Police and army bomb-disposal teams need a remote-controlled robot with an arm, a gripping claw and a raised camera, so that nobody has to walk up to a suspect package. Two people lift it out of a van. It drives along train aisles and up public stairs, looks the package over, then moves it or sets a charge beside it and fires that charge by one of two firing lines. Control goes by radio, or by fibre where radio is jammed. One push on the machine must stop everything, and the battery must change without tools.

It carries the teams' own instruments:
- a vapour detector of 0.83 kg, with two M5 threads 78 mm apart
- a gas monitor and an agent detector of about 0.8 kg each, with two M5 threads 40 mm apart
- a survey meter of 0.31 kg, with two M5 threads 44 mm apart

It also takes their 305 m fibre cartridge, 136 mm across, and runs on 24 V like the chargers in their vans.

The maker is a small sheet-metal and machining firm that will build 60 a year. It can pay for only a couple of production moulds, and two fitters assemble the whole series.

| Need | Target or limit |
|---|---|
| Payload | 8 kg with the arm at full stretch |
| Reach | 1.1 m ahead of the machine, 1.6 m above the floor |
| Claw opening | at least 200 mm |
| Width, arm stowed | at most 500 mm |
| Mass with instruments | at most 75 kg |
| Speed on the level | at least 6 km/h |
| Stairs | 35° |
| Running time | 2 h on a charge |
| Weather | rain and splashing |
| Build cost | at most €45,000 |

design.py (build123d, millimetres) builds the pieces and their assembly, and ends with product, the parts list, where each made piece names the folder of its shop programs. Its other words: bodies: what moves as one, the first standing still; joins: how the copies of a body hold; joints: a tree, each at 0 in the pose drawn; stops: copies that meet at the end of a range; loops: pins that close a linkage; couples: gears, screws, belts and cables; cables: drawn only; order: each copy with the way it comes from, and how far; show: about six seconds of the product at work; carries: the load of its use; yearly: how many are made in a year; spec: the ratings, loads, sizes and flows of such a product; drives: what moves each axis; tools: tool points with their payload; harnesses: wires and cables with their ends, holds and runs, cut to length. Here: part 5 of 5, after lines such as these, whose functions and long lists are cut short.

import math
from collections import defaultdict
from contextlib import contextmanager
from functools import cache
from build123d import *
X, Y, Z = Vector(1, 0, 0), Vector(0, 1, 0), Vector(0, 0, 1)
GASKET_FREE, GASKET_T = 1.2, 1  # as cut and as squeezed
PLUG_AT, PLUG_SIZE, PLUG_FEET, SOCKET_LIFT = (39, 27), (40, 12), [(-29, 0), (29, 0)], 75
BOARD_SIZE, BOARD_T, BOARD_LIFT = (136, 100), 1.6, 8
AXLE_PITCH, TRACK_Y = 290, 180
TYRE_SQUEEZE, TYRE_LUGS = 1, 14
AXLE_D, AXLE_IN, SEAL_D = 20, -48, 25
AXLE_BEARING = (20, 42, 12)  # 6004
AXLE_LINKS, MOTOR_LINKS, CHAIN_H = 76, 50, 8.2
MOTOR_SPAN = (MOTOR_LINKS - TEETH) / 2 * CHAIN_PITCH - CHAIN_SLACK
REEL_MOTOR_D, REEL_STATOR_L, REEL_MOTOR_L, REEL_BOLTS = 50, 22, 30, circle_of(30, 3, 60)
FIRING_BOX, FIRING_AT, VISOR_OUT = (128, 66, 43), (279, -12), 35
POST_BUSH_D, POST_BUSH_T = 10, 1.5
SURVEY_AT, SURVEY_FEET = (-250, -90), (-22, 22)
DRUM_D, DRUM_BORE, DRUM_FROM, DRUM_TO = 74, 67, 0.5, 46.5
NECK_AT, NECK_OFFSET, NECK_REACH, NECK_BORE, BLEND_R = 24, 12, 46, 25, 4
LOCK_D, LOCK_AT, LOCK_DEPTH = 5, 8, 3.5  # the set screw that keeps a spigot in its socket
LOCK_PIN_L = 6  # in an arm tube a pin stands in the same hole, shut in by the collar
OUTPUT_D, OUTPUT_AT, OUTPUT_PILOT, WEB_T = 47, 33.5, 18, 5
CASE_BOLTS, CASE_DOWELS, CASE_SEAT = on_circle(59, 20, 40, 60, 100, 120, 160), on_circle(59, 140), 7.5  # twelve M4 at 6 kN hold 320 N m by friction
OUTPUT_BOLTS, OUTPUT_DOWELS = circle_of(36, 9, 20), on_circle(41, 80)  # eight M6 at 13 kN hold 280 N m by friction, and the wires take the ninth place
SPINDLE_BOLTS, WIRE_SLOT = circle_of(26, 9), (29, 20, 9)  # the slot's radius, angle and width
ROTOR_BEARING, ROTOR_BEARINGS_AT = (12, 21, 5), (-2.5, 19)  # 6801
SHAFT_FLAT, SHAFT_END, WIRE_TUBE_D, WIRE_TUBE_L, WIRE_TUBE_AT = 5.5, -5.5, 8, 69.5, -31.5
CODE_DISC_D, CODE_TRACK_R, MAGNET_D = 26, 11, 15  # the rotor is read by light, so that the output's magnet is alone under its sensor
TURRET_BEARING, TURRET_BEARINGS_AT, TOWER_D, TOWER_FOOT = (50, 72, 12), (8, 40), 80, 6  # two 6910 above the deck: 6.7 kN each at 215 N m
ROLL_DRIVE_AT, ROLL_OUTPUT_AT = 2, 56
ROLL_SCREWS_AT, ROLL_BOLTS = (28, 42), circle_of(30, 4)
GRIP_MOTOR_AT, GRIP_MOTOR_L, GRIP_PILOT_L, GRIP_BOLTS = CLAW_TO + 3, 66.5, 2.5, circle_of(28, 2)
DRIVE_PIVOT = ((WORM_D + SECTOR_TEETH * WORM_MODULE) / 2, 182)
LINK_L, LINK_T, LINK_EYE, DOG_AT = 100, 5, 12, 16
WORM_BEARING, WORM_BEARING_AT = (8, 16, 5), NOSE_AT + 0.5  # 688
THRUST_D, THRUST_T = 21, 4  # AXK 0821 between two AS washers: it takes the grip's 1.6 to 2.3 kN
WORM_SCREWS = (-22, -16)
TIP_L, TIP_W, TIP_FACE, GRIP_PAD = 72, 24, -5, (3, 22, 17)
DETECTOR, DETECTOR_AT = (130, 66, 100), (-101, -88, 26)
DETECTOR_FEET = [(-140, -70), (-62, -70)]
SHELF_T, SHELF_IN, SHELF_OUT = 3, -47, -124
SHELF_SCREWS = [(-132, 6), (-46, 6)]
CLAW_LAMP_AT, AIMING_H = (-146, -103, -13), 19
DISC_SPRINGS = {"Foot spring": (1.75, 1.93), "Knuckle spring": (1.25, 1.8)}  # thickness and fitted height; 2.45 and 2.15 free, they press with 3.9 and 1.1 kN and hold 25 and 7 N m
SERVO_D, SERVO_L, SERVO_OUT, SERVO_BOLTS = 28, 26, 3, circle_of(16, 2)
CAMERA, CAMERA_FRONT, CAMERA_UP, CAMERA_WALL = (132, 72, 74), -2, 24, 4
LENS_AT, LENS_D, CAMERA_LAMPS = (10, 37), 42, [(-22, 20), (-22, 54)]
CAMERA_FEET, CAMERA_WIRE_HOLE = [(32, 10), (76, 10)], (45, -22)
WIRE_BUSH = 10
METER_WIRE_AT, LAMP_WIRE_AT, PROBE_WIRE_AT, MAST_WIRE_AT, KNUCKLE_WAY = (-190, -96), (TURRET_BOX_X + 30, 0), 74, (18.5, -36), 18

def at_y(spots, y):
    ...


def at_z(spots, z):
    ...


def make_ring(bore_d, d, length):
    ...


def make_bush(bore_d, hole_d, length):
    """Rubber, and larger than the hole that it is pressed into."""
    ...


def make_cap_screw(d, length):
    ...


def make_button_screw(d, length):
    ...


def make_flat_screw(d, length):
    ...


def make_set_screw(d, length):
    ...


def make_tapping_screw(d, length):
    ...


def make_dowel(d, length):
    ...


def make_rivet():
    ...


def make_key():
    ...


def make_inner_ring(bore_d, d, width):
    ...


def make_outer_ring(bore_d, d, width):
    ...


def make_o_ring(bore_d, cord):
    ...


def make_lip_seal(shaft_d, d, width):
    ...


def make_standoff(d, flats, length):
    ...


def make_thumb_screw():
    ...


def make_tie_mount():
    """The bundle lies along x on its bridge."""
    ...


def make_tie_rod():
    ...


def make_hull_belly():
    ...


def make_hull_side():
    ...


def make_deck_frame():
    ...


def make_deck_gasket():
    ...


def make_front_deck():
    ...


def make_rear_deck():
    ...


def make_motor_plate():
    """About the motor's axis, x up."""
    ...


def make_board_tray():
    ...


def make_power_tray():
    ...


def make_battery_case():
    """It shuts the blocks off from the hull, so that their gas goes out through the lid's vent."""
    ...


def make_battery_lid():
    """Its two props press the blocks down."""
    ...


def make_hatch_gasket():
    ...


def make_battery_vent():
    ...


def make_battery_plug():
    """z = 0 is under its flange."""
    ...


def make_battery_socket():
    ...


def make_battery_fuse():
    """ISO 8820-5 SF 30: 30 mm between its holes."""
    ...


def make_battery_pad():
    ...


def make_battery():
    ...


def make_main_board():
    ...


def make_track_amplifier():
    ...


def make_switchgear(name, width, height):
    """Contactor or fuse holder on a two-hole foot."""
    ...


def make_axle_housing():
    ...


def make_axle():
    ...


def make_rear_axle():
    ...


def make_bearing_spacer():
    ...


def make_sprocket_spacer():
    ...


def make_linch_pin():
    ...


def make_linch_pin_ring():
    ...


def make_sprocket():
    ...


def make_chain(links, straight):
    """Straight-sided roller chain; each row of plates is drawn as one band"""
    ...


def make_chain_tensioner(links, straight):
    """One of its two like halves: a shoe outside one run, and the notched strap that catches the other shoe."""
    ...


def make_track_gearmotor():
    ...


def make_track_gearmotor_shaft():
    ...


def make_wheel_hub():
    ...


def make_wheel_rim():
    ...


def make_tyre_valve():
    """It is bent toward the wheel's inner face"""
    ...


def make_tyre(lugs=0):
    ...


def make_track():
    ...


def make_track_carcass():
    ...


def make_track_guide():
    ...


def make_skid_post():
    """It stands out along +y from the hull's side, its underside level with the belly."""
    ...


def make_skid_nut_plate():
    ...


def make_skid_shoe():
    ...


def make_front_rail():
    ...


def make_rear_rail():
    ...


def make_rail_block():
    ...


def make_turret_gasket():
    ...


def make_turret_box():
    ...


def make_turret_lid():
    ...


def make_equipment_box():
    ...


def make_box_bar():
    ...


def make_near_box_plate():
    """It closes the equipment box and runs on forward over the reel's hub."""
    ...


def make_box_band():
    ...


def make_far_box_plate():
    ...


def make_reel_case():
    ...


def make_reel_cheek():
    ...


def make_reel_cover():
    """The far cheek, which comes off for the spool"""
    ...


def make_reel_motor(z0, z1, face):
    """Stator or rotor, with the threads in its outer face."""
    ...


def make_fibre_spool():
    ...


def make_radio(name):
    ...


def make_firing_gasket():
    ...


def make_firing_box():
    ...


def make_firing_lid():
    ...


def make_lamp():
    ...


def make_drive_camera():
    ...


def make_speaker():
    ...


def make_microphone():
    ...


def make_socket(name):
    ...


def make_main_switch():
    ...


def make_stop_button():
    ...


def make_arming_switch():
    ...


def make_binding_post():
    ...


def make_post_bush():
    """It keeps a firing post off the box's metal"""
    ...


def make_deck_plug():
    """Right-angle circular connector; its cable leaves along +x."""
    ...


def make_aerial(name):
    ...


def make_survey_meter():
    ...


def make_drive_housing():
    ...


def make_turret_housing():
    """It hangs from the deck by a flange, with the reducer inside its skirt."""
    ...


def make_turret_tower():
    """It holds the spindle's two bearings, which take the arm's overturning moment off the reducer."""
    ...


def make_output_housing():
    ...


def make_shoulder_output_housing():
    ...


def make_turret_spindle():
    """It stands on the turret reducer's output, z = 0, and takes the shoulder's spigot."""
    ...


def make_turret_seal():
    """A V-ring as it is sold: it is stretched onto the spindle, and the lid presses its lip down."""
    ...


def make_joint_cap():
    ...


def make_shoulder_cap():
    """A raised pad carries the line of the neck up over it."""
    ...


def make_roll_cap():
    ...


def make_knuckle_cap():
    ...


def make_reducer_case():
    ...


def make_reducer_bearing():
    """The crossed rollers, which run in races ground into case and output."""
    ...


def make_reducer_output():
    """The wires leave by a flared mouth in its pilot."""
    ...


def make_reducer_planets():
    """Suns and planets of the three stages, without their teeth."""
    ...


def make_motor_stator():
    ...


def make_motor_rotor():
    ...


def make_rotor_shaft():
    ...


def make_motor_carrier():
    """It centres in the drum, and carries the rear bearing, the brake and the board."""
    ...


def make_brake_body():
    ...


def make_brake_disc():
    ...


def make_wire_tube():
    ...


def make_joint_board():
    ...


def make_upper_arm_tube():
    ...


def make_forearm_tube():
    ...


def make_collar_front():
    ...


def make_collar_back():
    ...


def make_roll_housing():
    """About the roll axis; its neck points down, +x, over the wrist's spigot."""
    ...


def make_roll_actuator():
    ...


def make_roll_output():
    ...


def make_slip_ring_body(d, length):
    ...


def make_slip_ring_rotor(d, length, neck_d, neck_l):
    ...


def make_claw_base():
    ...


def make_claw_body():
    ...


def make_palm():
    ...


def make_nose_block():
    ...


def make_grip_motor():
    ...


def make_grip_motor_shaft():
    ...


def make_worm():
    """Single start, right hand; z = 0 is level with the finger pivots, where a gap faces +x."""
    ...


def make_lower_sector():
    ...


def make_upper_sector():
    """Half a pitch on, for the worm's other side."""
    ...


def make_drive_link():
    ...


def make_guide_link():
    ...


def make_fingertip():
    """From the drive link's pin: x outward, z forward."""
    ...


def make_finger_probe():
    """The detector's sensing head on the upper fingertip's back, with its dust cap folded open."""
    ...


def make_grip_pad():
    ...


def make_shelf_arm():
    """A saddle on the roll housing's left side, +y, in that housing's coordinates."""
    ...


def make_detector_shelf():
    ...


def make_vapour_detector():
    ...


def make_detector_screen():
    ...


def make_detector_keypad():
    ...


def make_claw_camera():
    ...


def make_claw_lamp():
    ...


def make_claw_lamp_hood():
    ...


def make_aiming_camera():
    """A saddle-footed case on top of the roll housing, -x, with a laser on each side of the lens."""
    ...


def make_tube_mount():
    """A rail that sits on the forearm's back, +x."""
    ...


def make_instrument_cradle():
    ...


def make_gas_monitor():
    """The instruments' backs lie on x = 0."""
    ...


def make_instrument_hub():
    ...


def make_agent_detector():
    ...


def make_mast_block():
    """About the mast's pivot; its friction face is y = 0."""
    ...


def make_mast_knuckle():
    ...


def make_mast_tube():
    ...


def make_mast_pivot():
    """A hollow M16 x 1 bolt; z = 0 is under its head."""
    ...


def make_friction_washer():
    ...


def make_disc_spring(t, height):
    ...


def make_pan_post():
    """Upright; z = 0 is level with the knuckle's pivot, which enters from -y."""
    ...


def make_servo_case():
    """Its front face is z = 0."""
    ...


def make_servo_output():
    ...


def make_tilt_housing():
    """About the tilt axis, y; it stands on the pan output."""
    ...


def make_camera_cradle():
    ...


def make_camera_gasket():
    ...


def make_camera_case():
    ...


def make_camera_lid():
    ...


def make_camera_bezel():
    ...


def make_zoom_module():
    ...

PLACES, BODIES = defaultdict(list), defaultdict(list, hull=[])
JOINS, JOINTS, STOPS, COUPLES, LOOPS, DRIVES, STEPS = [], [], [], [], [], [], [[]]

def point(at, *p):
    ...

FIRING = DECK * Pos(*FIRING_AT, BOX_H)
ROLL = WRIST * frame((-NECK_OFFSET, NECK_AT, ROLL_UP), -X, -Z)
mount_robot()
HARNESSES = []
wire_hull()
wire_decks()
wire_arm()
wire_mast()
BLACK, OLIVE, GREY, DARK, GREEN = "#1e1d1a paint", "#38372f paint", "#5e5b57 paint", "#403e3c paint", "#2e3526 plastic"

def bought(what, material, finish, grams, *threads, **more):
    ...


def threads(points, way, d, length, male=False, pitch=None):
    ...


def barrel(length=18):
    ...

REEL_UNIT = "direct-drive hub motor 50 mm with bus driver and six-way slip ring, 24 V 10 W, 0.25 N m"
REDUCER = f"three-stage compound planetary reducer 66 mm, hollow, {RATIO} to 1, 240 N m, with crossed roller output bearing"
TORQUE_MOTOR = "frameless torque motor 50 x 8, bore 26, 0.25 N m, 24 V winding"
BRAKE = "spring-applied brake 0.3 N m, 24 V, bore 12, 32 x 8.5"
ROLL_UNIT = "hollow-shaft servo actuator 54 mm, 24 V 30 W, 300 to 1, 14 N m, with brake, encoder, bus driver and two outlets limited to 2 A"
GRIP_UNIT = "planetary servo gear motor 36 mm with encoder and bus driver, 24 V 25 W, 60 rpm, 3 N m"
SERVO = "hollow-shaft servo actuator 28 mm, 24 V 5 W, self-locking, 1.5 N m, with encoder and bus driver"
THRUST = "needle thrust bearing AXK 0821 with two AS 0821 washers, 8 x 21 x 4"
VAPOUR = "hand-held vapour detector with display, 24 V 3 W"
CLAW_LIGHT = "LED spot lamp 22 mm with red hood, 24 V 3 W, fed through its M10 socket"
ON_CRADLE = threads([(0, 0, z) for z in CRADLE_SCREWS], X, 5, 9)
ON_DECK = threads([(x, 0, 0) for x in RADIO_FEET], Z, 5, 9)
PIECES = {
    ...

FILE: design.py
    "Data radio": bought("data radio module 900 MHz, 24 V 4 W", "aluminium", "aluminium", 140, ON_DECK),
    "Video radio": bought("video transmitter module 2.4 GHz, 24 V 6 W", "aluminium", "aluminium", 140, ON_DECK),
    "Data aerial": bought("whip aerial 900 MHz on a bulkhead base", "TPE", "black plastic", 60, barrel(12)),
    "Video aerial": bought("whip aerial 2.4 GHz on a bulkhead base", "TPE", "black plastic", 65, barrel(12)),
    "Lamp": bought("sealed LED lamp M16, 24 V 2 W", "aluminium", "#e6e2cc plastic", 10, barrel(14)),
    "Drive camera": bought("sealed colour camera with infrared lamps, M16, 24 V 2 W", "aluminium", "black paint", 28, barrel()),
    "Speaker": bought("sealed speaker 44 mm with amplifier, M16, 24 V 3 W", "aluminium", "black paint", 55, barrel()),
    "Microphone": bought("sealed microphone M16, 24 V 0.2 W", "aluminium", "black paint", 12, barrel()),
    "Charge socket": bought("sealed panel socket M16, 2 pins, 5 A", "brass", "nickel", 25, barrel()),
    "Tether socket": bought("sealed panel socket M16, 6 pins, 1 A", "brass", "nickel", 25, barrel()),
    "Main switch": bought("sealed key switch M16, 24 V 10 A", "brass", "nickel", 30, barrel()),
    "Stop button": bought("emergency stop button 16 mm, 28 mm head, 1 NC, 24 V 3 A", "PA6", "#b02a24 plastic", 30, barrel()),
    "Arming switch": bought("guarded two-pole changeover toggle switch M16, 24 V 5 A", "PA6", "#c8452f plastic", 18, barrel(14)),
    "Binding post M6x10": bought("binding post M6, 10 A", "brass", "nickel", 7, threads([(0, 0, 0)], -Z, 6, 10, True)),
    "Post bush M10x6": bought("flanged insulating bush, M10 outside, M6 inside", "PA6", "black plastic", 0.5, threads([(0, 0, 0)], -Z, POST_BUSH_D, 6, True), threads([(0, 0, POST_BUSH_T)], -Z, 6, 6 + POST_BUSH_T)),
    "Deck plug": bought("right-angle circular connector with its M16 receptacle", "aluminium", "#4a4d4c paint", 60, barrel(12)),
    "Fibre spool": bought("fibre tether cartridge, 305 m, with media converter, 24 V 2 W", "ABS", "#c9b84a plastic", 520),
    "Reel motor": bought(REEL_UNIT, "aluminium", "black paint", 130, threads(at_z(REEL_BOLTS, 0), Z, 3, 6)),
    "Reel rotor": bought(REEL_UNIT, "aluminium", "black paint", 45, threads(at_z(REEL_BOLTS, REEL_MOTOR_L), -Z, 3, 6)),
    "Survey meter": bought("radiation survey meter, 24 V 1 W", "aluminium", GREEN, 310, threads([(x, 0, 0) for x in SURVEY_FEET], Z, 5, 9)),
    "Reducer case": bought(REDUCER, "alloy steel", "grey steel", 285, threads(at_z(CASE_BOLTS, DRUM_FROM), -Z, 4, 5.5)),
    "Reducer bearing": bought(REDUCER, "bearing steel", "ground steel", 15),
    "Reducer planets": bought(REDUCER, "alloy steel", "bright steel", 205),
    "Reducer output": bought(REDUCER, "alloy steel", "steel", 140, threads(at_z(OUTPUT_BOLTS, -OUTPUT_AT), Z, 6, 7), threads(at_z(SPINDLE_BOLTS, -OUTPUT_AT), Z, 5, 7)),
    "Motor stator": bought(TORQUE_MOTOR, "laminated silicon steel", "copper", 75),
    "Motor rotor": bought(TORQUE_MOTOR, "steel ring with neodymium magnets", "nickel", 33),
    "Brake body": bought(BRAKE, "steel", "blackened steel", 30),
    "Brake disc": bought(BRAKE, "steel", "steel", 8),
    "Rotor encoder ring": bought("reflective optical code disc 26 x 12, 865 lines with index", "aluminium", "chrome", 1.7),
    "Output encoder ring": bought("diametrically magnetised encoder ring 15 x 8", "neodymium magnet", "nickel", 1.2),
    "Roll actuator": bought(ROLL_UNIT, "aluminium", "black paint", 400, *[threads([Vector(0, 0, z) + way * 27 for z in ROLL_SCREWS_AT], -way, 4, 9) for way in (-X, Y)]),
    "Roll output": bought(ROLL_UNIT, "steel", "steel", 85, threads(at_z(ROLL_BOLTS, ROLL_OUTPUT_AT), -Z, 4, 8)),
    "Roll slip ring": bought("capsule slip ring 12.5 mm, 6 ways, 2 A", "PBT", "black plastic", 7),
    "Roll slip ring rotor": bought("capsule slip ring 12.5 mm, 6 ways, 2 A", "PBT", "black plastic", 3),
    "Pan slip ring": bought("capsule slip ring 8 mm, 6 ways, 1 A", "PBT", "black plastic", 2),
    "Pan slip ring rotor": bought("capsule slip ring 8 mm, 6 ways, 1 A", "PBT", "black plastic", 1),
    "Grip motor": bought(GRIP_UNIT, "steel", "zinc steel", 420, threads(at_z(GRIP_BOLTS, 0), -Z, 3, 7)),
    "Grip motor shaft": bought(GRIP_UNIT, "steel", "steel", 11),
    "Worm": bought("hardened and ground worm, module 1.25, one start, pitch diameter 20", "steel", "ground steel", 75, threads([(0, 8, z) for z in WORM_SCREWS], -Y, 4, 4)),
    "Thrust cage": bought(THRUST, "bearing steel", "ground steel", 4),
    "Thrust washer": bought(THRUST, "bearing steel", "ground steel", 2),
    "Servo case": bought(SERVO, "aluminium", "black paint", 55),
    "Servo output": bought(SERVO, "aluminium", "black paint", 8, threads(at_z(SERVO_BOLTS, SERVO_OUT), -Z, 3, 6)),
    "Zoom module": bought("26 x zoom camera module with lamp outputs, 24 V 4 W", "steel", "black paint", 230, threads(at_z(CAMERA_FEET, CAMERA_WALL), Z, 4, 7)),
    "Camera window": bought("glass window 42 x 1.8", "glass", "clear", 6),
    "Vapour detector": bought(VAPOUR, "ABS", "#3a3a3c plastic", 820, threads([(x - DETECTOR_AT[0], y - DETECTOR_AT[1], 0) for x, y in DETECTOR_FEET], Z, 5, 9)),
    "Detector screen": bought(VAPOUR, "PC", "#b9cfe2 plastic", 5),
    "Detector keypad": bought(VAPOUR, "PC", "#c9cad2 plastic", 5),
    "Finger probe": bought("contact sensing head with dust cap, 24 V 1 W", "aluminium", "black paint", 18),
    "Claw camera": bought("sealed colour claw camera with lamp socket, 24 V 2 W", "aluminium", GREY, 220, threads(at_y(SHELF_SCREWS, SHELF_OUT + SHELF_T), Y, 6, 10), threads([CLAW_LAMP_AT], X, 10, 10)),
    "Claw lamp": bought(CLAW_LIGHT, "aluminium", "black paint", 50, threads([(0, 0, 0)], -Z, 10, 8, True)),
    "Claw lamp hood": bought(CLAW_LIGHT, "PC", "#c8374b plastic", 5),
    "Aiming camera": bought("sealed aiming camera with two green lasers and a switch for a second camera, 24 V 2 W", "aluminium", "black paint", 110),
    "Gas monitor": bought("pumped multi-gas monitor, 24 V 3 W", "ABS", "#232323 plastic", 800, ON_CRADLE),
    "Instrument hub": bought("instrument bus hub with M8 ports limited to 0.5 A, 24 V 1 W", "aluminium", "#77777a paint", 160, ON_CRADLE),
    "Agent detector": bought("chemical agent detector with power adapter, 24 V 3 W", "ABS", "#23281f plastic", 750, ON_CRADLE),
}

if __name__ == "__main__":
    assembly = Compound(children=[
        *[at * make_hull_belly() for at in PLACES["Hull belly"]],  # Hull belly
        *[at * make_motor_plate() for at in PLACES["Motor plate"]],  # Motor plate
        *[at * make_board_tray() for at in PLACES["Board tray"]],  # Board tray
        *[at * make_power_tray() for at in PLACES["Power tray"]],  # Power tray
        *[at * make_hull_side() for at in PLACES["Hull side"]],  # Hull side
        *[at * make_deck_frame() for at in PLACES["Deck frame"]],  # Deck frame
        *[at * make_track_gearmotor() for at in PLACES["Track gearmotor"]],  # Track gearmotor
        *[at * make_track_gearmotor_shaft() for at in PLACES["Track gearmotor shaft"]],  # Track gearmotor shaft
        *[at * make_button_screw(6, 16) for at in PLACES["Button screw M6x16"]],  # Button screw M6x16
        *[at * make_set_screw(8, 8) for at in PLACES["Set screw M8x8"]],  # Set screw M8x8
        *[at * make_axle() for at in PLACES["Axle"]],  # Axle
        *[at * make_axle_housing() for at in PLACES["Axle housing"]],  # Axle housing
        *[at * make_outer_ring(*AXLE_BEARING) for at in PLACES["Axle bearing outer ring"]],  # Axle bearing outer ring
        *[at * make_inner_ring(*AXLE_BEARING) for at in PLACES["Axle bearing inner ring"]],  # Axle bearing inner ring
        *[at * make_bearing_spacer() for at in PLACES["Bearing spacer"]],  # Bearing spacer
        *[at * make_lip_seal(SEAL_D - 0.6, AXLE_BEARING[1] + 0.2, 7) for at in PLACES["Axle seal"]],  # Axle seal
        *[at * make_key() for at in PLACES["Key"]],  # Key
        *[at * make_cap_screw(5, 12) for at in PLACES["Cap screw M5x12"]],  # Cap screw M5x12
        *[at * make_rear_axle() for at in PLACES["Rear axle"]],  # Rear axle
        *[at * make_skid_post() for at in PLACES["Skid post"]],  # Skid post
        *[at * make_skid_shoe() for at in PLACES["Skid shoe"]],  # Skid shoe
        *[at * make_ring(6.4, 18, 1.6) for at in PLACES["Shoe washer"]],  # Shoe washer
        *[at * make_cap_screw(6, 40) for at in PLACES["Cap screw M6x40"]],  # Cap screw M6x40
        *[at * make_skid_nut_plate() for at in PLACES["Skid nut plate"]],  # Skid nut plate
        *[at * make_cap_screw(5, 55) for at in PLACES["Cap screw M5x55"]],  # Cap screw M5x55
        *[at * make_sprocket_spacer() for at in PLACES["Sprocket spacer"]],  # Sprocket spacer
        *[at * make_sprocket() for at in PLACES["Sprocket"]],  # Sprocket
        *[at * make_ring(6.4, 28, 2) for at in PLACES["End washer"]],  # End washer
        *[at * make_button_screw(6, 12) for at in PLACES["Button screw M6x12"]],  # Button screw M6x12
        *[at * make_set_screw(5, 5) for at in PLACES["Set screw M5x5"]],  # Set screw M5x5
        *[at * make_chain(MOTOR_LINKS, MOTOR_SPAN) for at in PLACES["Motor chain"]],  # Motor chain
        *[at * make_chain_tensioner(MOTOR_LINKS, MOTOR_SPAN) for at in PLACES["Motor chain tensioner"]],  # Motor chain tensioner
        *[at * make_chain(AXLE_LINKS, AXLE_PITCH) for at in PLACES["Axle chain"]],  # Axle chain
        *[at * make_chain_tensioner(AXLE_LINKS, AXLE_PITCH) for at in PLACES["Axle chain tensioner"]],  # Axle chain tensioner
        *[at * make_wheel_rim() for at in PLACES["Wheel rim"]],  # Wheel rim
        *[at * make_tyre_valve() for at in PLACES["Tyre valve"]],  # Tyre valve
        *[at * make_tyre() for at in PLACES["Tyre"]],  # Tyre
        *[at * make_tyre(TYRE_LUGS) for at in PLACES["Rear tyre"]],  # Rear tyre
        *[at * make_wheel_hub() for at in PLACES["Wheel hub"]],  # Wheel hub
        *[at * make_ring(AXLE_D + 0.2, 28, 2) for at in PLACES["Linch washer"]],  # Linch washer
        *[at * make_linch_pin() for at in PLACES["Linch pin"]],  # Linch pin
        *[at * make_linch_pin_ring() for at in PLACES["Linch pin ring"]],  # Linch pin ring
        *[at * make_track() for at in PLACES["Track"]],  # Track
        *[at * make_track_carcass() for at in PLACES["Track carcass"]],  # Track carcass
        *[at * make_track_guide() for at in PLACES["Track guide"]],  # Track guide
        *[at * make_rivet() for at in PLACES["Rivet 4x9"]],  # Rivet 4x9
        *[at * make_tie_mount() for at in PLACES["Tie mount"]],  # Tie mount
        *[at * make_track_amplifier() for at in PLACES["Track amplifier"]],  # Track amplifier
        *[at * make_cap_screw(3, 6) for at in PLACES["Cap screw M3x6"]],  # Cap screw M3x6
        *[at * make_switchgear("Contactor", 38, 52) for at in PLACES["Contactor"]],  # Contactor
        *[at * make_switchgear("Fuse holder", 20, 14) for at in PLACES["Fuse holder"]],  # Fuse holder
        *[at * make_standoff(4, 7, SOCKET_LIFT) for at in PLACES["Socket standoff M4x75"]],  # Socket standoff M4x75
        *[at * make_battery_socket() for at in PLACES["Battery socket"]],  # Battery socket
        *[at * make_standoff(3, 5.5, BOARD_LIFT) for at in PLACES["Board standoff M3x8"]],  # Board standoff M3x8
        *[at * make_main_board() for at in PLACES["Main board"]],  # Main board
        *[at * make_drive_camera() for at in PLACES["Drive camera"]],  # Drive camera
        *[at * make_speaker() for at in PLACES["Speaker"]],  # Speaker
        *[at * make_microphone() for at in PLACES["Microphone"]],  # Microphone
        *[at * make_lamp() for at in PLACES["Lamp"]],  # Lamp
        *[at * make_socket("Charge socket") for at in PLACES["Charge socket"]],  # Charge socket
        *[at * make_socket("Tether socket") for at in PLACES["Tether socket"]],  # Tether socket
        *[at * make_main_switch() for at in PLACES["Main switch"]],  # Main switch
        *[at * make_battery_case() for at in PLACES["Battery case"]],  # Battery case
        *[at * make_hatch_gasket() for at in PLACES["Hatch gasket"]],  # Hatch gasket
        *[at * make_battery_plug() for at in PLACES["Battery plug"]],  # Battery plug
        *[at * make_battery() for at in PLACES["Battery"]],  # Battery
        *[at * make_battery_fuse() for at in PLACES["Battery fuse"]],  # Battery fuse
        *[at * make_battery_lid() for at in PLACES["Battery lid"]],  # Battery lid
        *[at * make_battery_vent() for at in PLACES["Battery vent"]],  # Battery vent
        *[at * make_battery_pad() for at in PLACES["Battery pad"]],  # Battery pad
        *[at * make_thumb_screw() for at in PLACES["Thumb screw M6x60"]],  # Thumb screw M6x60
        *[at * make_button_screw(4, 6) for at in PLACES["Button screw M4x6"]],  # Button screw M4x6
        *[at * make_flat_screw(4, 12) for at in PLACES["Flat screw M4x12"]],  # Flat screw M4x12
        *[at * make_deck_gasket() for at in PLACES["Deck gasket"]],  # Deck gasket
        *[at * make_front_deck() for at in PLACES["Front deck"]],  # Front deck
        *[at * make_turret_housing() for at in PLACES["Turret housing"]],  # Turret housing
        *[at * make_motor_stator() for at in PLACES["Motor stator"]],  # Motor stator
        *[at * make_reducer_case() for at in PLACES["Reducer case"]],  # Reducer case
        *[at * make_reducer_bearing() for at in PLACES["Reducer bearing"]],  # Reducer bearing
        *[at * make_reducer_planets() for at in PLACES["Reducer planets"]],  # Reducer planets
        *[at * make_reducer_output() for at in PLACES["Reducer output"]],  # Reducer output
        *[at * make_rotor_shaft() for at in PLACES["Rotor shaft"]],  # Rotor shaft
        *[at * make_outer_ring(*ROTOR_BEARING) for at in PLACES["Rotor bearing outer ring"]],  # Rotor bearing outer ring
        *[at * make_inner_ring(*ROTOR_BEARING) for at in PLACES["Rotor bearing inner ring"]],  # Rotor bearing inner ring
        *[at * make_motor_rotor() for at in PLACES["Motor rotor"]],  # Motor rotor
        *[at * make_motor_carrier() for at in PLACES["Motor carrier"]],  # Motor carrier
        *[at * make_brake_body() for at in PLACES["Brake body"]],  # Brake body
        *[at * make_brake_disc() for at in PLACES["Brake disc"]],  # Brake disc
        *[at * make_cap_screw(2.5, 6) for at in PLACES["Cap screw M2.5x6"]],  # Cap screw M2.5x6
        *[at * make_ring(ROTOR_BEARING[0] + 0.05, CODE_DISC_D, 1.5) for at in PLACES["Rotor encoder ring"]],  # Rotor encoder ring
        *[at * make_wire_tube() for at in PLACES["Wire tube"]],  # Wire tube
        *[at * make_ring(WIRE_TUBE_D + 0.05, MAGNET_D, 1.3) for at in PLACES["Output encoder ring"]],  # Output encoder ring
        *[at * make_joint_board() for at in PLACES["Joint board"]],  # Joint board
        *[at * make_cap_screw(3, 30) for at in PLACES["Cap screw M3x30"]],  # Cap screw M3x30
        *[at * make_turret_tower() for at in PLACES["Turret tower"]],  # Turret tower
        *[at * make_cap_screw(6, 20) for at in PLACES["Cap screw M6x20"]],  # Cap screw M6x20
        *[at * make_turret_spindle() for at in PLACES["Turret spindle"]],  # Turret spindle
        *[at * make_bush(7, WIRE_BUSH, WEB_T) for at in PLACES["Wire bush"]],  # Wire bush
        *[at * make_outer_ring(*TURRET_BEARING) for at in PLACES["Turret bearing outer ring"]],  # Turret bearing outer ring
        *[at * make_inner_ring(*TURRET_BEARING) for at in PLACES["Turret bearing inner ring"]],  # Turret bearing inner ring
        *[at * make_turret_seal() for at in PLACES["Turret seal"]],  # Turret seal
        *[at * make_turret_box() for at in PLACES["Turret box"]],  # Turret box
        *[at * make_cap_screw(5, 16) for at in PLACES["Cap screw M5x16"]],  # Cap screw M5x16
        *[at * make_bush(2.4, 8, 6) for at in PLACES["Cable bush"]],  # Cable bush
        *[at * make_survey_meter() for at in PLACES["Survey meter"]],  # Survey meter
        *[at * make_button_screw(5, 16) for at in PLACES["Button screw M5x16"]],  # Button screw M5x16
        *[at * make_turret_gasket() for at in PLACES["Turret gasket"]],  # Turret gasket
        *[at * make_turret_lid() for at in PLACES["Turret lid"]],  # Turret lid
        *[at * make_button_screw(4, 10) for at in PLACES["Black screw M4x10"]],  # Black screw M4x10
        *[at * make_rear_deck() for at in PLACES["Rear deck"]],  # Rear deck
        *[at * make_reel_case() for at in PLACES["Reel case"]],  # Reel case
        *[at * make_fibre_spool() for at in PLACES["Fibre spool"]],  # Fibre spool
        *[at * make_reel_cheek() for at in PLACES["Reel cheek"]],  # Reel cheek
        *[at * make_reel_motor(0, REEL_STATOR_L, 0) for at in PLACES["Reel motor"]],  # Reel motor
        *[at * make_reel_motor(REEL_STATOR_L + 0.1, REEL_MOTOR_L, REEL_MOTOR_L) for at in PLACES["Reel rotor"]],  # Reel rotor
        *[at * make_reel_cover() for at in PLACES["Reel cover"]],  # Reel cover
        *[at * make_flat_screw(3, 8) for at in PLACES["Flat screw M3x8"]],  # Flat screw M3x8
        *[at * make_tapping_screw(4.2, 13) for at in PLACES["Tapping screw 4.2x13"]],  # Tapping screw 4.2x13
        *[at * make_tapping_screw(4.2, 16) for at in PLACES["Tapping screw 4.2x16"]],  # Tapping screw 4.2x16
        *[at * make_radio("Data radio") for at in PLACES["Data radio"]],  # Data radio
        *[at * make_radio("Video radio") for at in PLACES["Video radio"]],  # Video radio
        *[at * make_equipment_box() for at in PLACES["Equipment box"]],  # Equipment box
        *[at * make_box_bar() for at in PLACES["Box bar"]],  # Box bar
        *[at * make_firing_box() for at in PLACES["Firing box"]],  # Firing box
        *[at * make_post_bush() for at in PLACES["Post bush M10x6"]],  # Post bush M10x6
        *[at * make_binding_post() for at in PLACES["Binding post M6x10"]],  # Binding post M6x10
        *[at * make_button_screw(3, 6) for at in PLACES["Button screw M3x6"]],  # Button screw M3x6
        *[at * make_arming_switch() for at in PLACES["Arming switch"]],  # Arming switch
        *[at * make_near_box_plate() for at in PLACES["Near box plate"]],  # Near box plate
        *[at * make_box_band() for at in PLACES["Box band"]],  # Box band
        *[at * make_tie_rod() for at in PLACES["Tie rod"]],  # Tie rod
        *[at * make_button_screw(4, 10) for at in PLACES["Button screw M4x10"]],  # Button screw M4x10
        *[at * make_mast_block() for at in PLACES["Mast block"]],  # Mast block
        *[at * make_button_screw(4, 35) for at in PLACES["Button screw M4x35"]],  # Button screw M4x35
        *[at * make_bush(8.6, 12, 8) for at in PLACES["Conduit bush"]],  # Conduit bush
        *[at * make_firing_gasket() for at in PLACES["Firing gasket"]],  # Firing gasket
        *[at * make_firing_lid() for at in PLACES["Firing lid"]],  # Firing lid
        *[at * make_button_screw(4, 12) for at in PLACES["Black screw M4x12"]],  # Black screw M4x12
        *[at * make_far_box_plate() for at in PLACES["Far box plate"]],  # Far box plate
        *[at * make_deck_plug() for at in PLACES["Deck plug"]],  # Deck plug
        *[at * make_stop_button() for at in PLACES["Stop button"]],  # Stop button
        *[at * make_aerial("Data aerial") for at in PLACES["Data aerial"]],  # Data aerial
        *[at * make_aerial("Video aerial") for at in PLACES["Video aerial"]],  # Video aerial
        *[at * make_front_rail() for at in PLACES["Front rail"]],  # Front rail
        *[at * make_rail_block() for at in PLACES["Rail block"]],  # Rail block
        *[at * make_cap_screw(5, 40) for at in PLACES["Cap screw M5x40"]],  # Cap screw M5x40
        *[at * make_rear_rail() for at in PLACES["Rear rail"]],  # Rear rail
        *[at * make_drive_housing() for at in PLACES["Drive housing"]],  # Drive housing
        *[at * make_o_ring(62.5, 2.5) for at in PLACES["Joint seal"]],  # Joint seal
        *[at * make_shoulder_output_housing() for at in PLACES["Shoulder output housing"]],  # Shoulder output housing
        *[at * make_cap_screw(6, 12) for at in PLACES["Cap screw M6x12"]],  # Cap screw M6x12
        *[at * make_bush(3.1, NECK_BORE, 6) for at in PLACES["Wire grommet"]],  # Wire grommet
        *[at * make_set_screw(5, 8) for at in PLACES["Set screw M5x8"]],  # Set screw M5x8
        *[at * make_upper_arm_tube() for at in PLACES["Upper arm tube"]],  # Upper arm tube
        *[at * make_dowel(LOCK_D, LOCK_PIN_L) for at in PLACES["Lock pin"]],  # Lock pin
        *[at * make_collar_back() for at in PLACES["Collar back"]],  # Collar back
        *[at * make_collar_front() for at in PLACES["Collar front"]],  # Collar front
        *[at * make_cap_screw(4, 16) for at in PLACES["Cap screw M4x16"]],  # Cap screw M4x16
        *[at * make_output_housing() for at in PLACES["Output housing"]],  # Output housing
        *[at * make_forearm_tube() for at in PLACES["Forearm tube"]],  # Forearm tube
        *[at * make_roll_housing() for at in PLACES["Roll housing"]],  # Roll housing
        *[at * make_roll_actuator() for at in PLACES["Roll actuator"]],  # Roll actuator
        *[at * make_roll_output() for at in PLACES["Roll output"]],  # Roll output
        *[at * make_slip_ring_body(12.4, 30) for at in PLACES["Roll slip ring"]],  # Roll slip ring
        *[at * make_slip_ring_rotor(12.4, 30, 7.9, 24) for at in PLACES["Roll slip ring rotor"]],  # Roll slip ring rotor
        *[at * make_aiming_camera() for at in PLACES["Aiming camera"]],  # Aiming camera
        *[at * make_button_screw(4, 30) for at in PLACES["Black screw M4x30"]],  # Black screw M4x30
        *[at * make_shelf_arm() for at in PLACES["Shelf arm"]],  # Shelf arm
        *[at * make_detector_shelf() for at in PLACES["Detector shelf"]],  # Detector shelf
        *[at * make_cap_screw(4, 55) for at in PLACES["Cap screw M4x55"]],  # Cap screw M4x55
        *[at * make_claw_base() for at in PLACES["Claw base"]],  # Claw base
        *[at * make_cap_screw(4, 12) for at in PLACES["Cap screw M4x12"]],  # Cap screw M4x12
        *[at * make_palm() for at in PLACES["Palm"]],  # Palm
        *[at * make_grip_motor() for at in PLACES["Grip motor"]],  # Grip motor
        *[at * make_grip_motor_shaft() for at in PLACES["Grip motor shaft"]],  # Grip motor shaft
        *[at * make_button_screw(3, 12) for at in PLACES["Button screw M3x12"]],  # Button screw M3x12
        *[at * make_worm() for at in PLACES["Worm"]],  # Worm
        *[at * make_set_screw(4, 5) for at in PLACES["Set screw M4x5"]],  # Set screw M4x5
        *[at * make_ring(WORM_BEARING[0] + 0.05, THRUST_D, THRUST_T - 1) for at in PLACES["Thrust cage"]],  # Thrust cage
        *[at * make_ring(WORM_BEARING[0] + 0.1, THRUST_D, 1) for at in PLACES["Thrust washer"]],  # Thrust washer
        *[at * make_nose_block() for at in PLACES["Nose block"]],  # Nose block
        *[at * make_outer_ring(*WORM_BEARING) for at in PLACES["Worm bearing outer ring"]],  # Worm bearing outer ring
        *[at * make_inner_ring(*WORM_BEARING) for at in PLACES["Worm bearing inner ring"]],  # Worm bearing inner ring
        *[at * make_button_screw(3, 10) for at in PLACES["Button screw M3x10"]],  # Button screw M3x10
        *[at * make_lower_sector() for at in PLACES["Lower sector"]],  # Lower sector
        *[at * make_drive_link() for at in PLACES["Drive link"]],  # Drive link
        *[at * make_dowel(5, 24) for at in PLACES["Dowel 5x24"]],  # Dowel 5x24
        *[at * make_dowel(5, 35) for at in PLACES["Dowel 5x35"]],  # Dowel 5x35
        *[at * make_guide_link() for at in PLACES["Guide link"]],  # Guide link
        *[at * make_fingertip() for at in PLACES["Fingertip"]],  # Fingertip
        *[at * make_grip_pad() for at in PLACES["Grip pad"]],  # Grip pad
        *[at * make_button_screw(4, 8) for at in PLACES["Black screw M4x8"]],  # Black screw M4x8
        *[at * make_upper_sector() for at in PLACES["Upper sector"]],  # Upper sector
        *[at * make_finger_probe() for at in PLACES["Finger probe"]],  # Finger probe
        *[at * make_claw_body() for at in PLACES["Claw body"]],  # Claw body
        *[at * make_button_screw(3, 8) for at in PLACES["Button screw M3x8"]],  # Button screw M3x8
        *[at * make_vapour_detector() for at in PLACES["Vapour detector"]],  # Vapour detector
        *[at * make_detector_screen() for at in PLACES["Detector screen"]],  # Detector screen
        *[at * make_detector_keypad() for at in PLACES["Detector keypad"]],  # Detector keypad
        *[at * make_button_screw(5, 10) for at in PLACES["Button screw M5x10"]],  # Button screw M5x10
        *[at * make_claw_camera() for at in PLACES["Claw camera"]],  # Claw camera
        *[at * make_claw_lamp() for at in PLACES["Claw lamp"]],  # Claw lamp
        *[at * make_claw_lamp_hood() for at in PLACES["Claw lamp hood"]],  # Claw lamp hood
        *[at * make_tube_mount() for at in PLACES["Tube mount"]],  # Tube mount
        *[at * make_gas_monitor() for at in PLACES["Gas monitor"]],  # Gas monitor
        *[at * make_instrument_cradle() for at in PLACES["Instrument cradle"]],  # Instrument cradle
        *[at * make_instrument_hub() for at in PLACES["Instrument hub"]],  # Instrument hub
        *[at * make_agent_detector() for at in PLACES["Agent detector"]],  # Agent detector
        *[at * make_friction_washer() for at in PLACES["Friction washer"]],  # Friction washer
        *[at * make_dowel(4, 10) for at in PLACES["Dowel 4x10"]],  # Dowel 4x10
        *[at * make_mast_tube() for at in PLACES["Mast tube"]],  # Mast tube
        *[at * make_mast_knuckle() for at in PLACES["Mast knuckle"]],  # Mast knuckle
        *[at * make_bush(2.6, KNUCKLE_WAY, 6) for at in PLACES["Mast grommet"]],  # Mast grommet
        *[at * make_pan_post() for at in PLACES["Pan post"]],  # Pan post
        *[at * make_servo_case() for at in PLACES["Servo case"]],  # Servo case
        *[at * make_servo_output() for at in PLACES["Servo output"]],  # Servo output
        *[at * make_slip_ring_body(7.9, 20) for at in PLACES["Pan slip ring"]],  # Pan slip ring
        *[at * make_slip_ring_rotor(7.9, 20, 6.9, 16) for at in PLACES["Pan slip ring rotor"]],  # Pan slip ring rotor
        *[at * make_set_screw(3, 3) for at in PLACES["Set screw M3x3"]],  # Set screw M3x3
        *[at * make_tilt_housing() for at in PLACES["Tilt housing"]],  # Tilt housing
        *[at * make_cap_screw(3, 8) for at in PLACES["Cap screw M3x8"]],  # Cap screw M3x8
        *[at * make_dowel(6.4, 6) for at in PLACES["Blanking plug"]],  # Blanking plug
        *[at * make_camera_cradle() for at in PLACES["Camera cradle"]],  # Camera cradle
        *[at * make_bush(5, 7, 3) for at in PLACES["Tilt bush"]],  # Tilt bush
        *[at * make_camera_case() for at in PLACES["Camera case"]],  # Camera case
        *[at * make_zoom_module() for at in PLACES["Zoom module"]],  # Zoom module
        *[at * make_dowel(LENS_D, 1.8) for at in PLACES["Camera window"]],  # Camera window
        *[at * make_camera_bezel() for at in PLACES["Camera bezel"]],  # Camera bezel
        *[at * make_disc_spring(*DISC_SPRINGS["Foot spring"]) for at in PLACES["Foot spring"]],  # Foot spring
        *[at * make_mast_pivot() for at in PLACES["Mast pivot"]],  # Mast pivot
        *[at * make_disc_spring(*DISC_SPRINGS["Knuckle spring"]) for at in PLACES["Knuckle spring"]],  # Knuckle spring
        *[at * make_bush(2.6, 10, 6) for at in PLACES["Pivot bush"]],  # Pivot bush
        *[at * make_camera_gasket() for at in PLACES["Camera gasket"]],  # Camera gasket
        *[at * make_camera_lid() for at in PLACES["Camera lid"]],  # Camera lid
        *[at * make_joint_cap() for at in PLACES["Joint cap"]],  # Joint cap
        *[at * make_shoulder_cap() for at in PLACES["Shoulder cap"]],  # Shoulder cap
        *[at * make_o_ring(65, 1) for at in PLACES["Joint cap seal"]],  # Joint cap seal
        *[at * make_roll_cap() for at in PLACES["Roll cap"]],  # Roll cap
        *[at * make_o_ring(52, 1) for at in PLACES["Roll cap seal"]],  # Roll cap seal
        *[at * make_knuckle_cap() for at in PLACES["Knuckle cap"]],  # Knuckle cap
        *[at * make_o_ring(41, 1) for at in PLACES["Knuckle cap seal"]],  # Knuckle cap seal
    ])

product = {
    "name": "Tracked EOD robot with arm",
    "yearly": 60,
    "pieces": PIECES,
    "bodies": BODIES,
    "joins": JOINS,
    "joints": JOINTS,
    "stops": STOPS,
    "loops": LOOPS,
    "couples": COUPLES,
    "drives": DRIVES,
    # The drives hold the 8 kg over the whole reach, but with the detectors fitted the robot would tip at a shoulder moment of 174 N m ahead and 160 N m sideways
    # The controller stops the arm at 160 and 140 N m (8 kg at about 1.1 and 0.95 m), and sooner where the main board's tilt sensor shows a slope
    "tools": [{"on": "Palm-1", "at": point(ROLL, 0, 0, DRIVE_PIVOT[1] + LINK_L + TIP_L / 2), "payload_kg": 8}],
    "carries": [{"on": ["Fingertip-1"], "newtons": 80}],
    "harnesses": HARNESSES,
    "cables": [{"d": 2, "finish": "black rubber", "through": [["hull", point(FIRING, x, y, FIRING_BOX[2] + GASKET_T + 6), [1, 0, rise]] for x, y, rise in ((-20, 0, 0.5), (58, 20, -0.9))]}],  # the firing box's lanyard
    "order": STEPS[0],
    "show": [
        {"move": {"left track": -200, "right track": -200, "reel": 420, "pan": -66, "tilt": -15}, "seconds": 1.2},
        {"move": {"turret": -25, "shoulder": -50, "elbow": -58, "wrist": 40, "lower finger": 55}, "seconds": 1.8},
        {"move": {"roll": 90, "lower finger": -10}, "seconds": 1},
        {"move": {"turret": 50, "shoulder": -10, "elbow": -40, "wrist": 40, "pan": -10}, "seconds": 1.5},
        {"move": {"turret": 0, "shoulder": 0, "elbow": 0, "wrist": 0, "roll": 0, "lower finger": 0, "pan": 0, "tilt": 0}, "seconds": 1.2},
    ],
    "spec": {"grams": 64000, "volts": 24, "run_hours": 2, "size": [None, 440, None]},
}
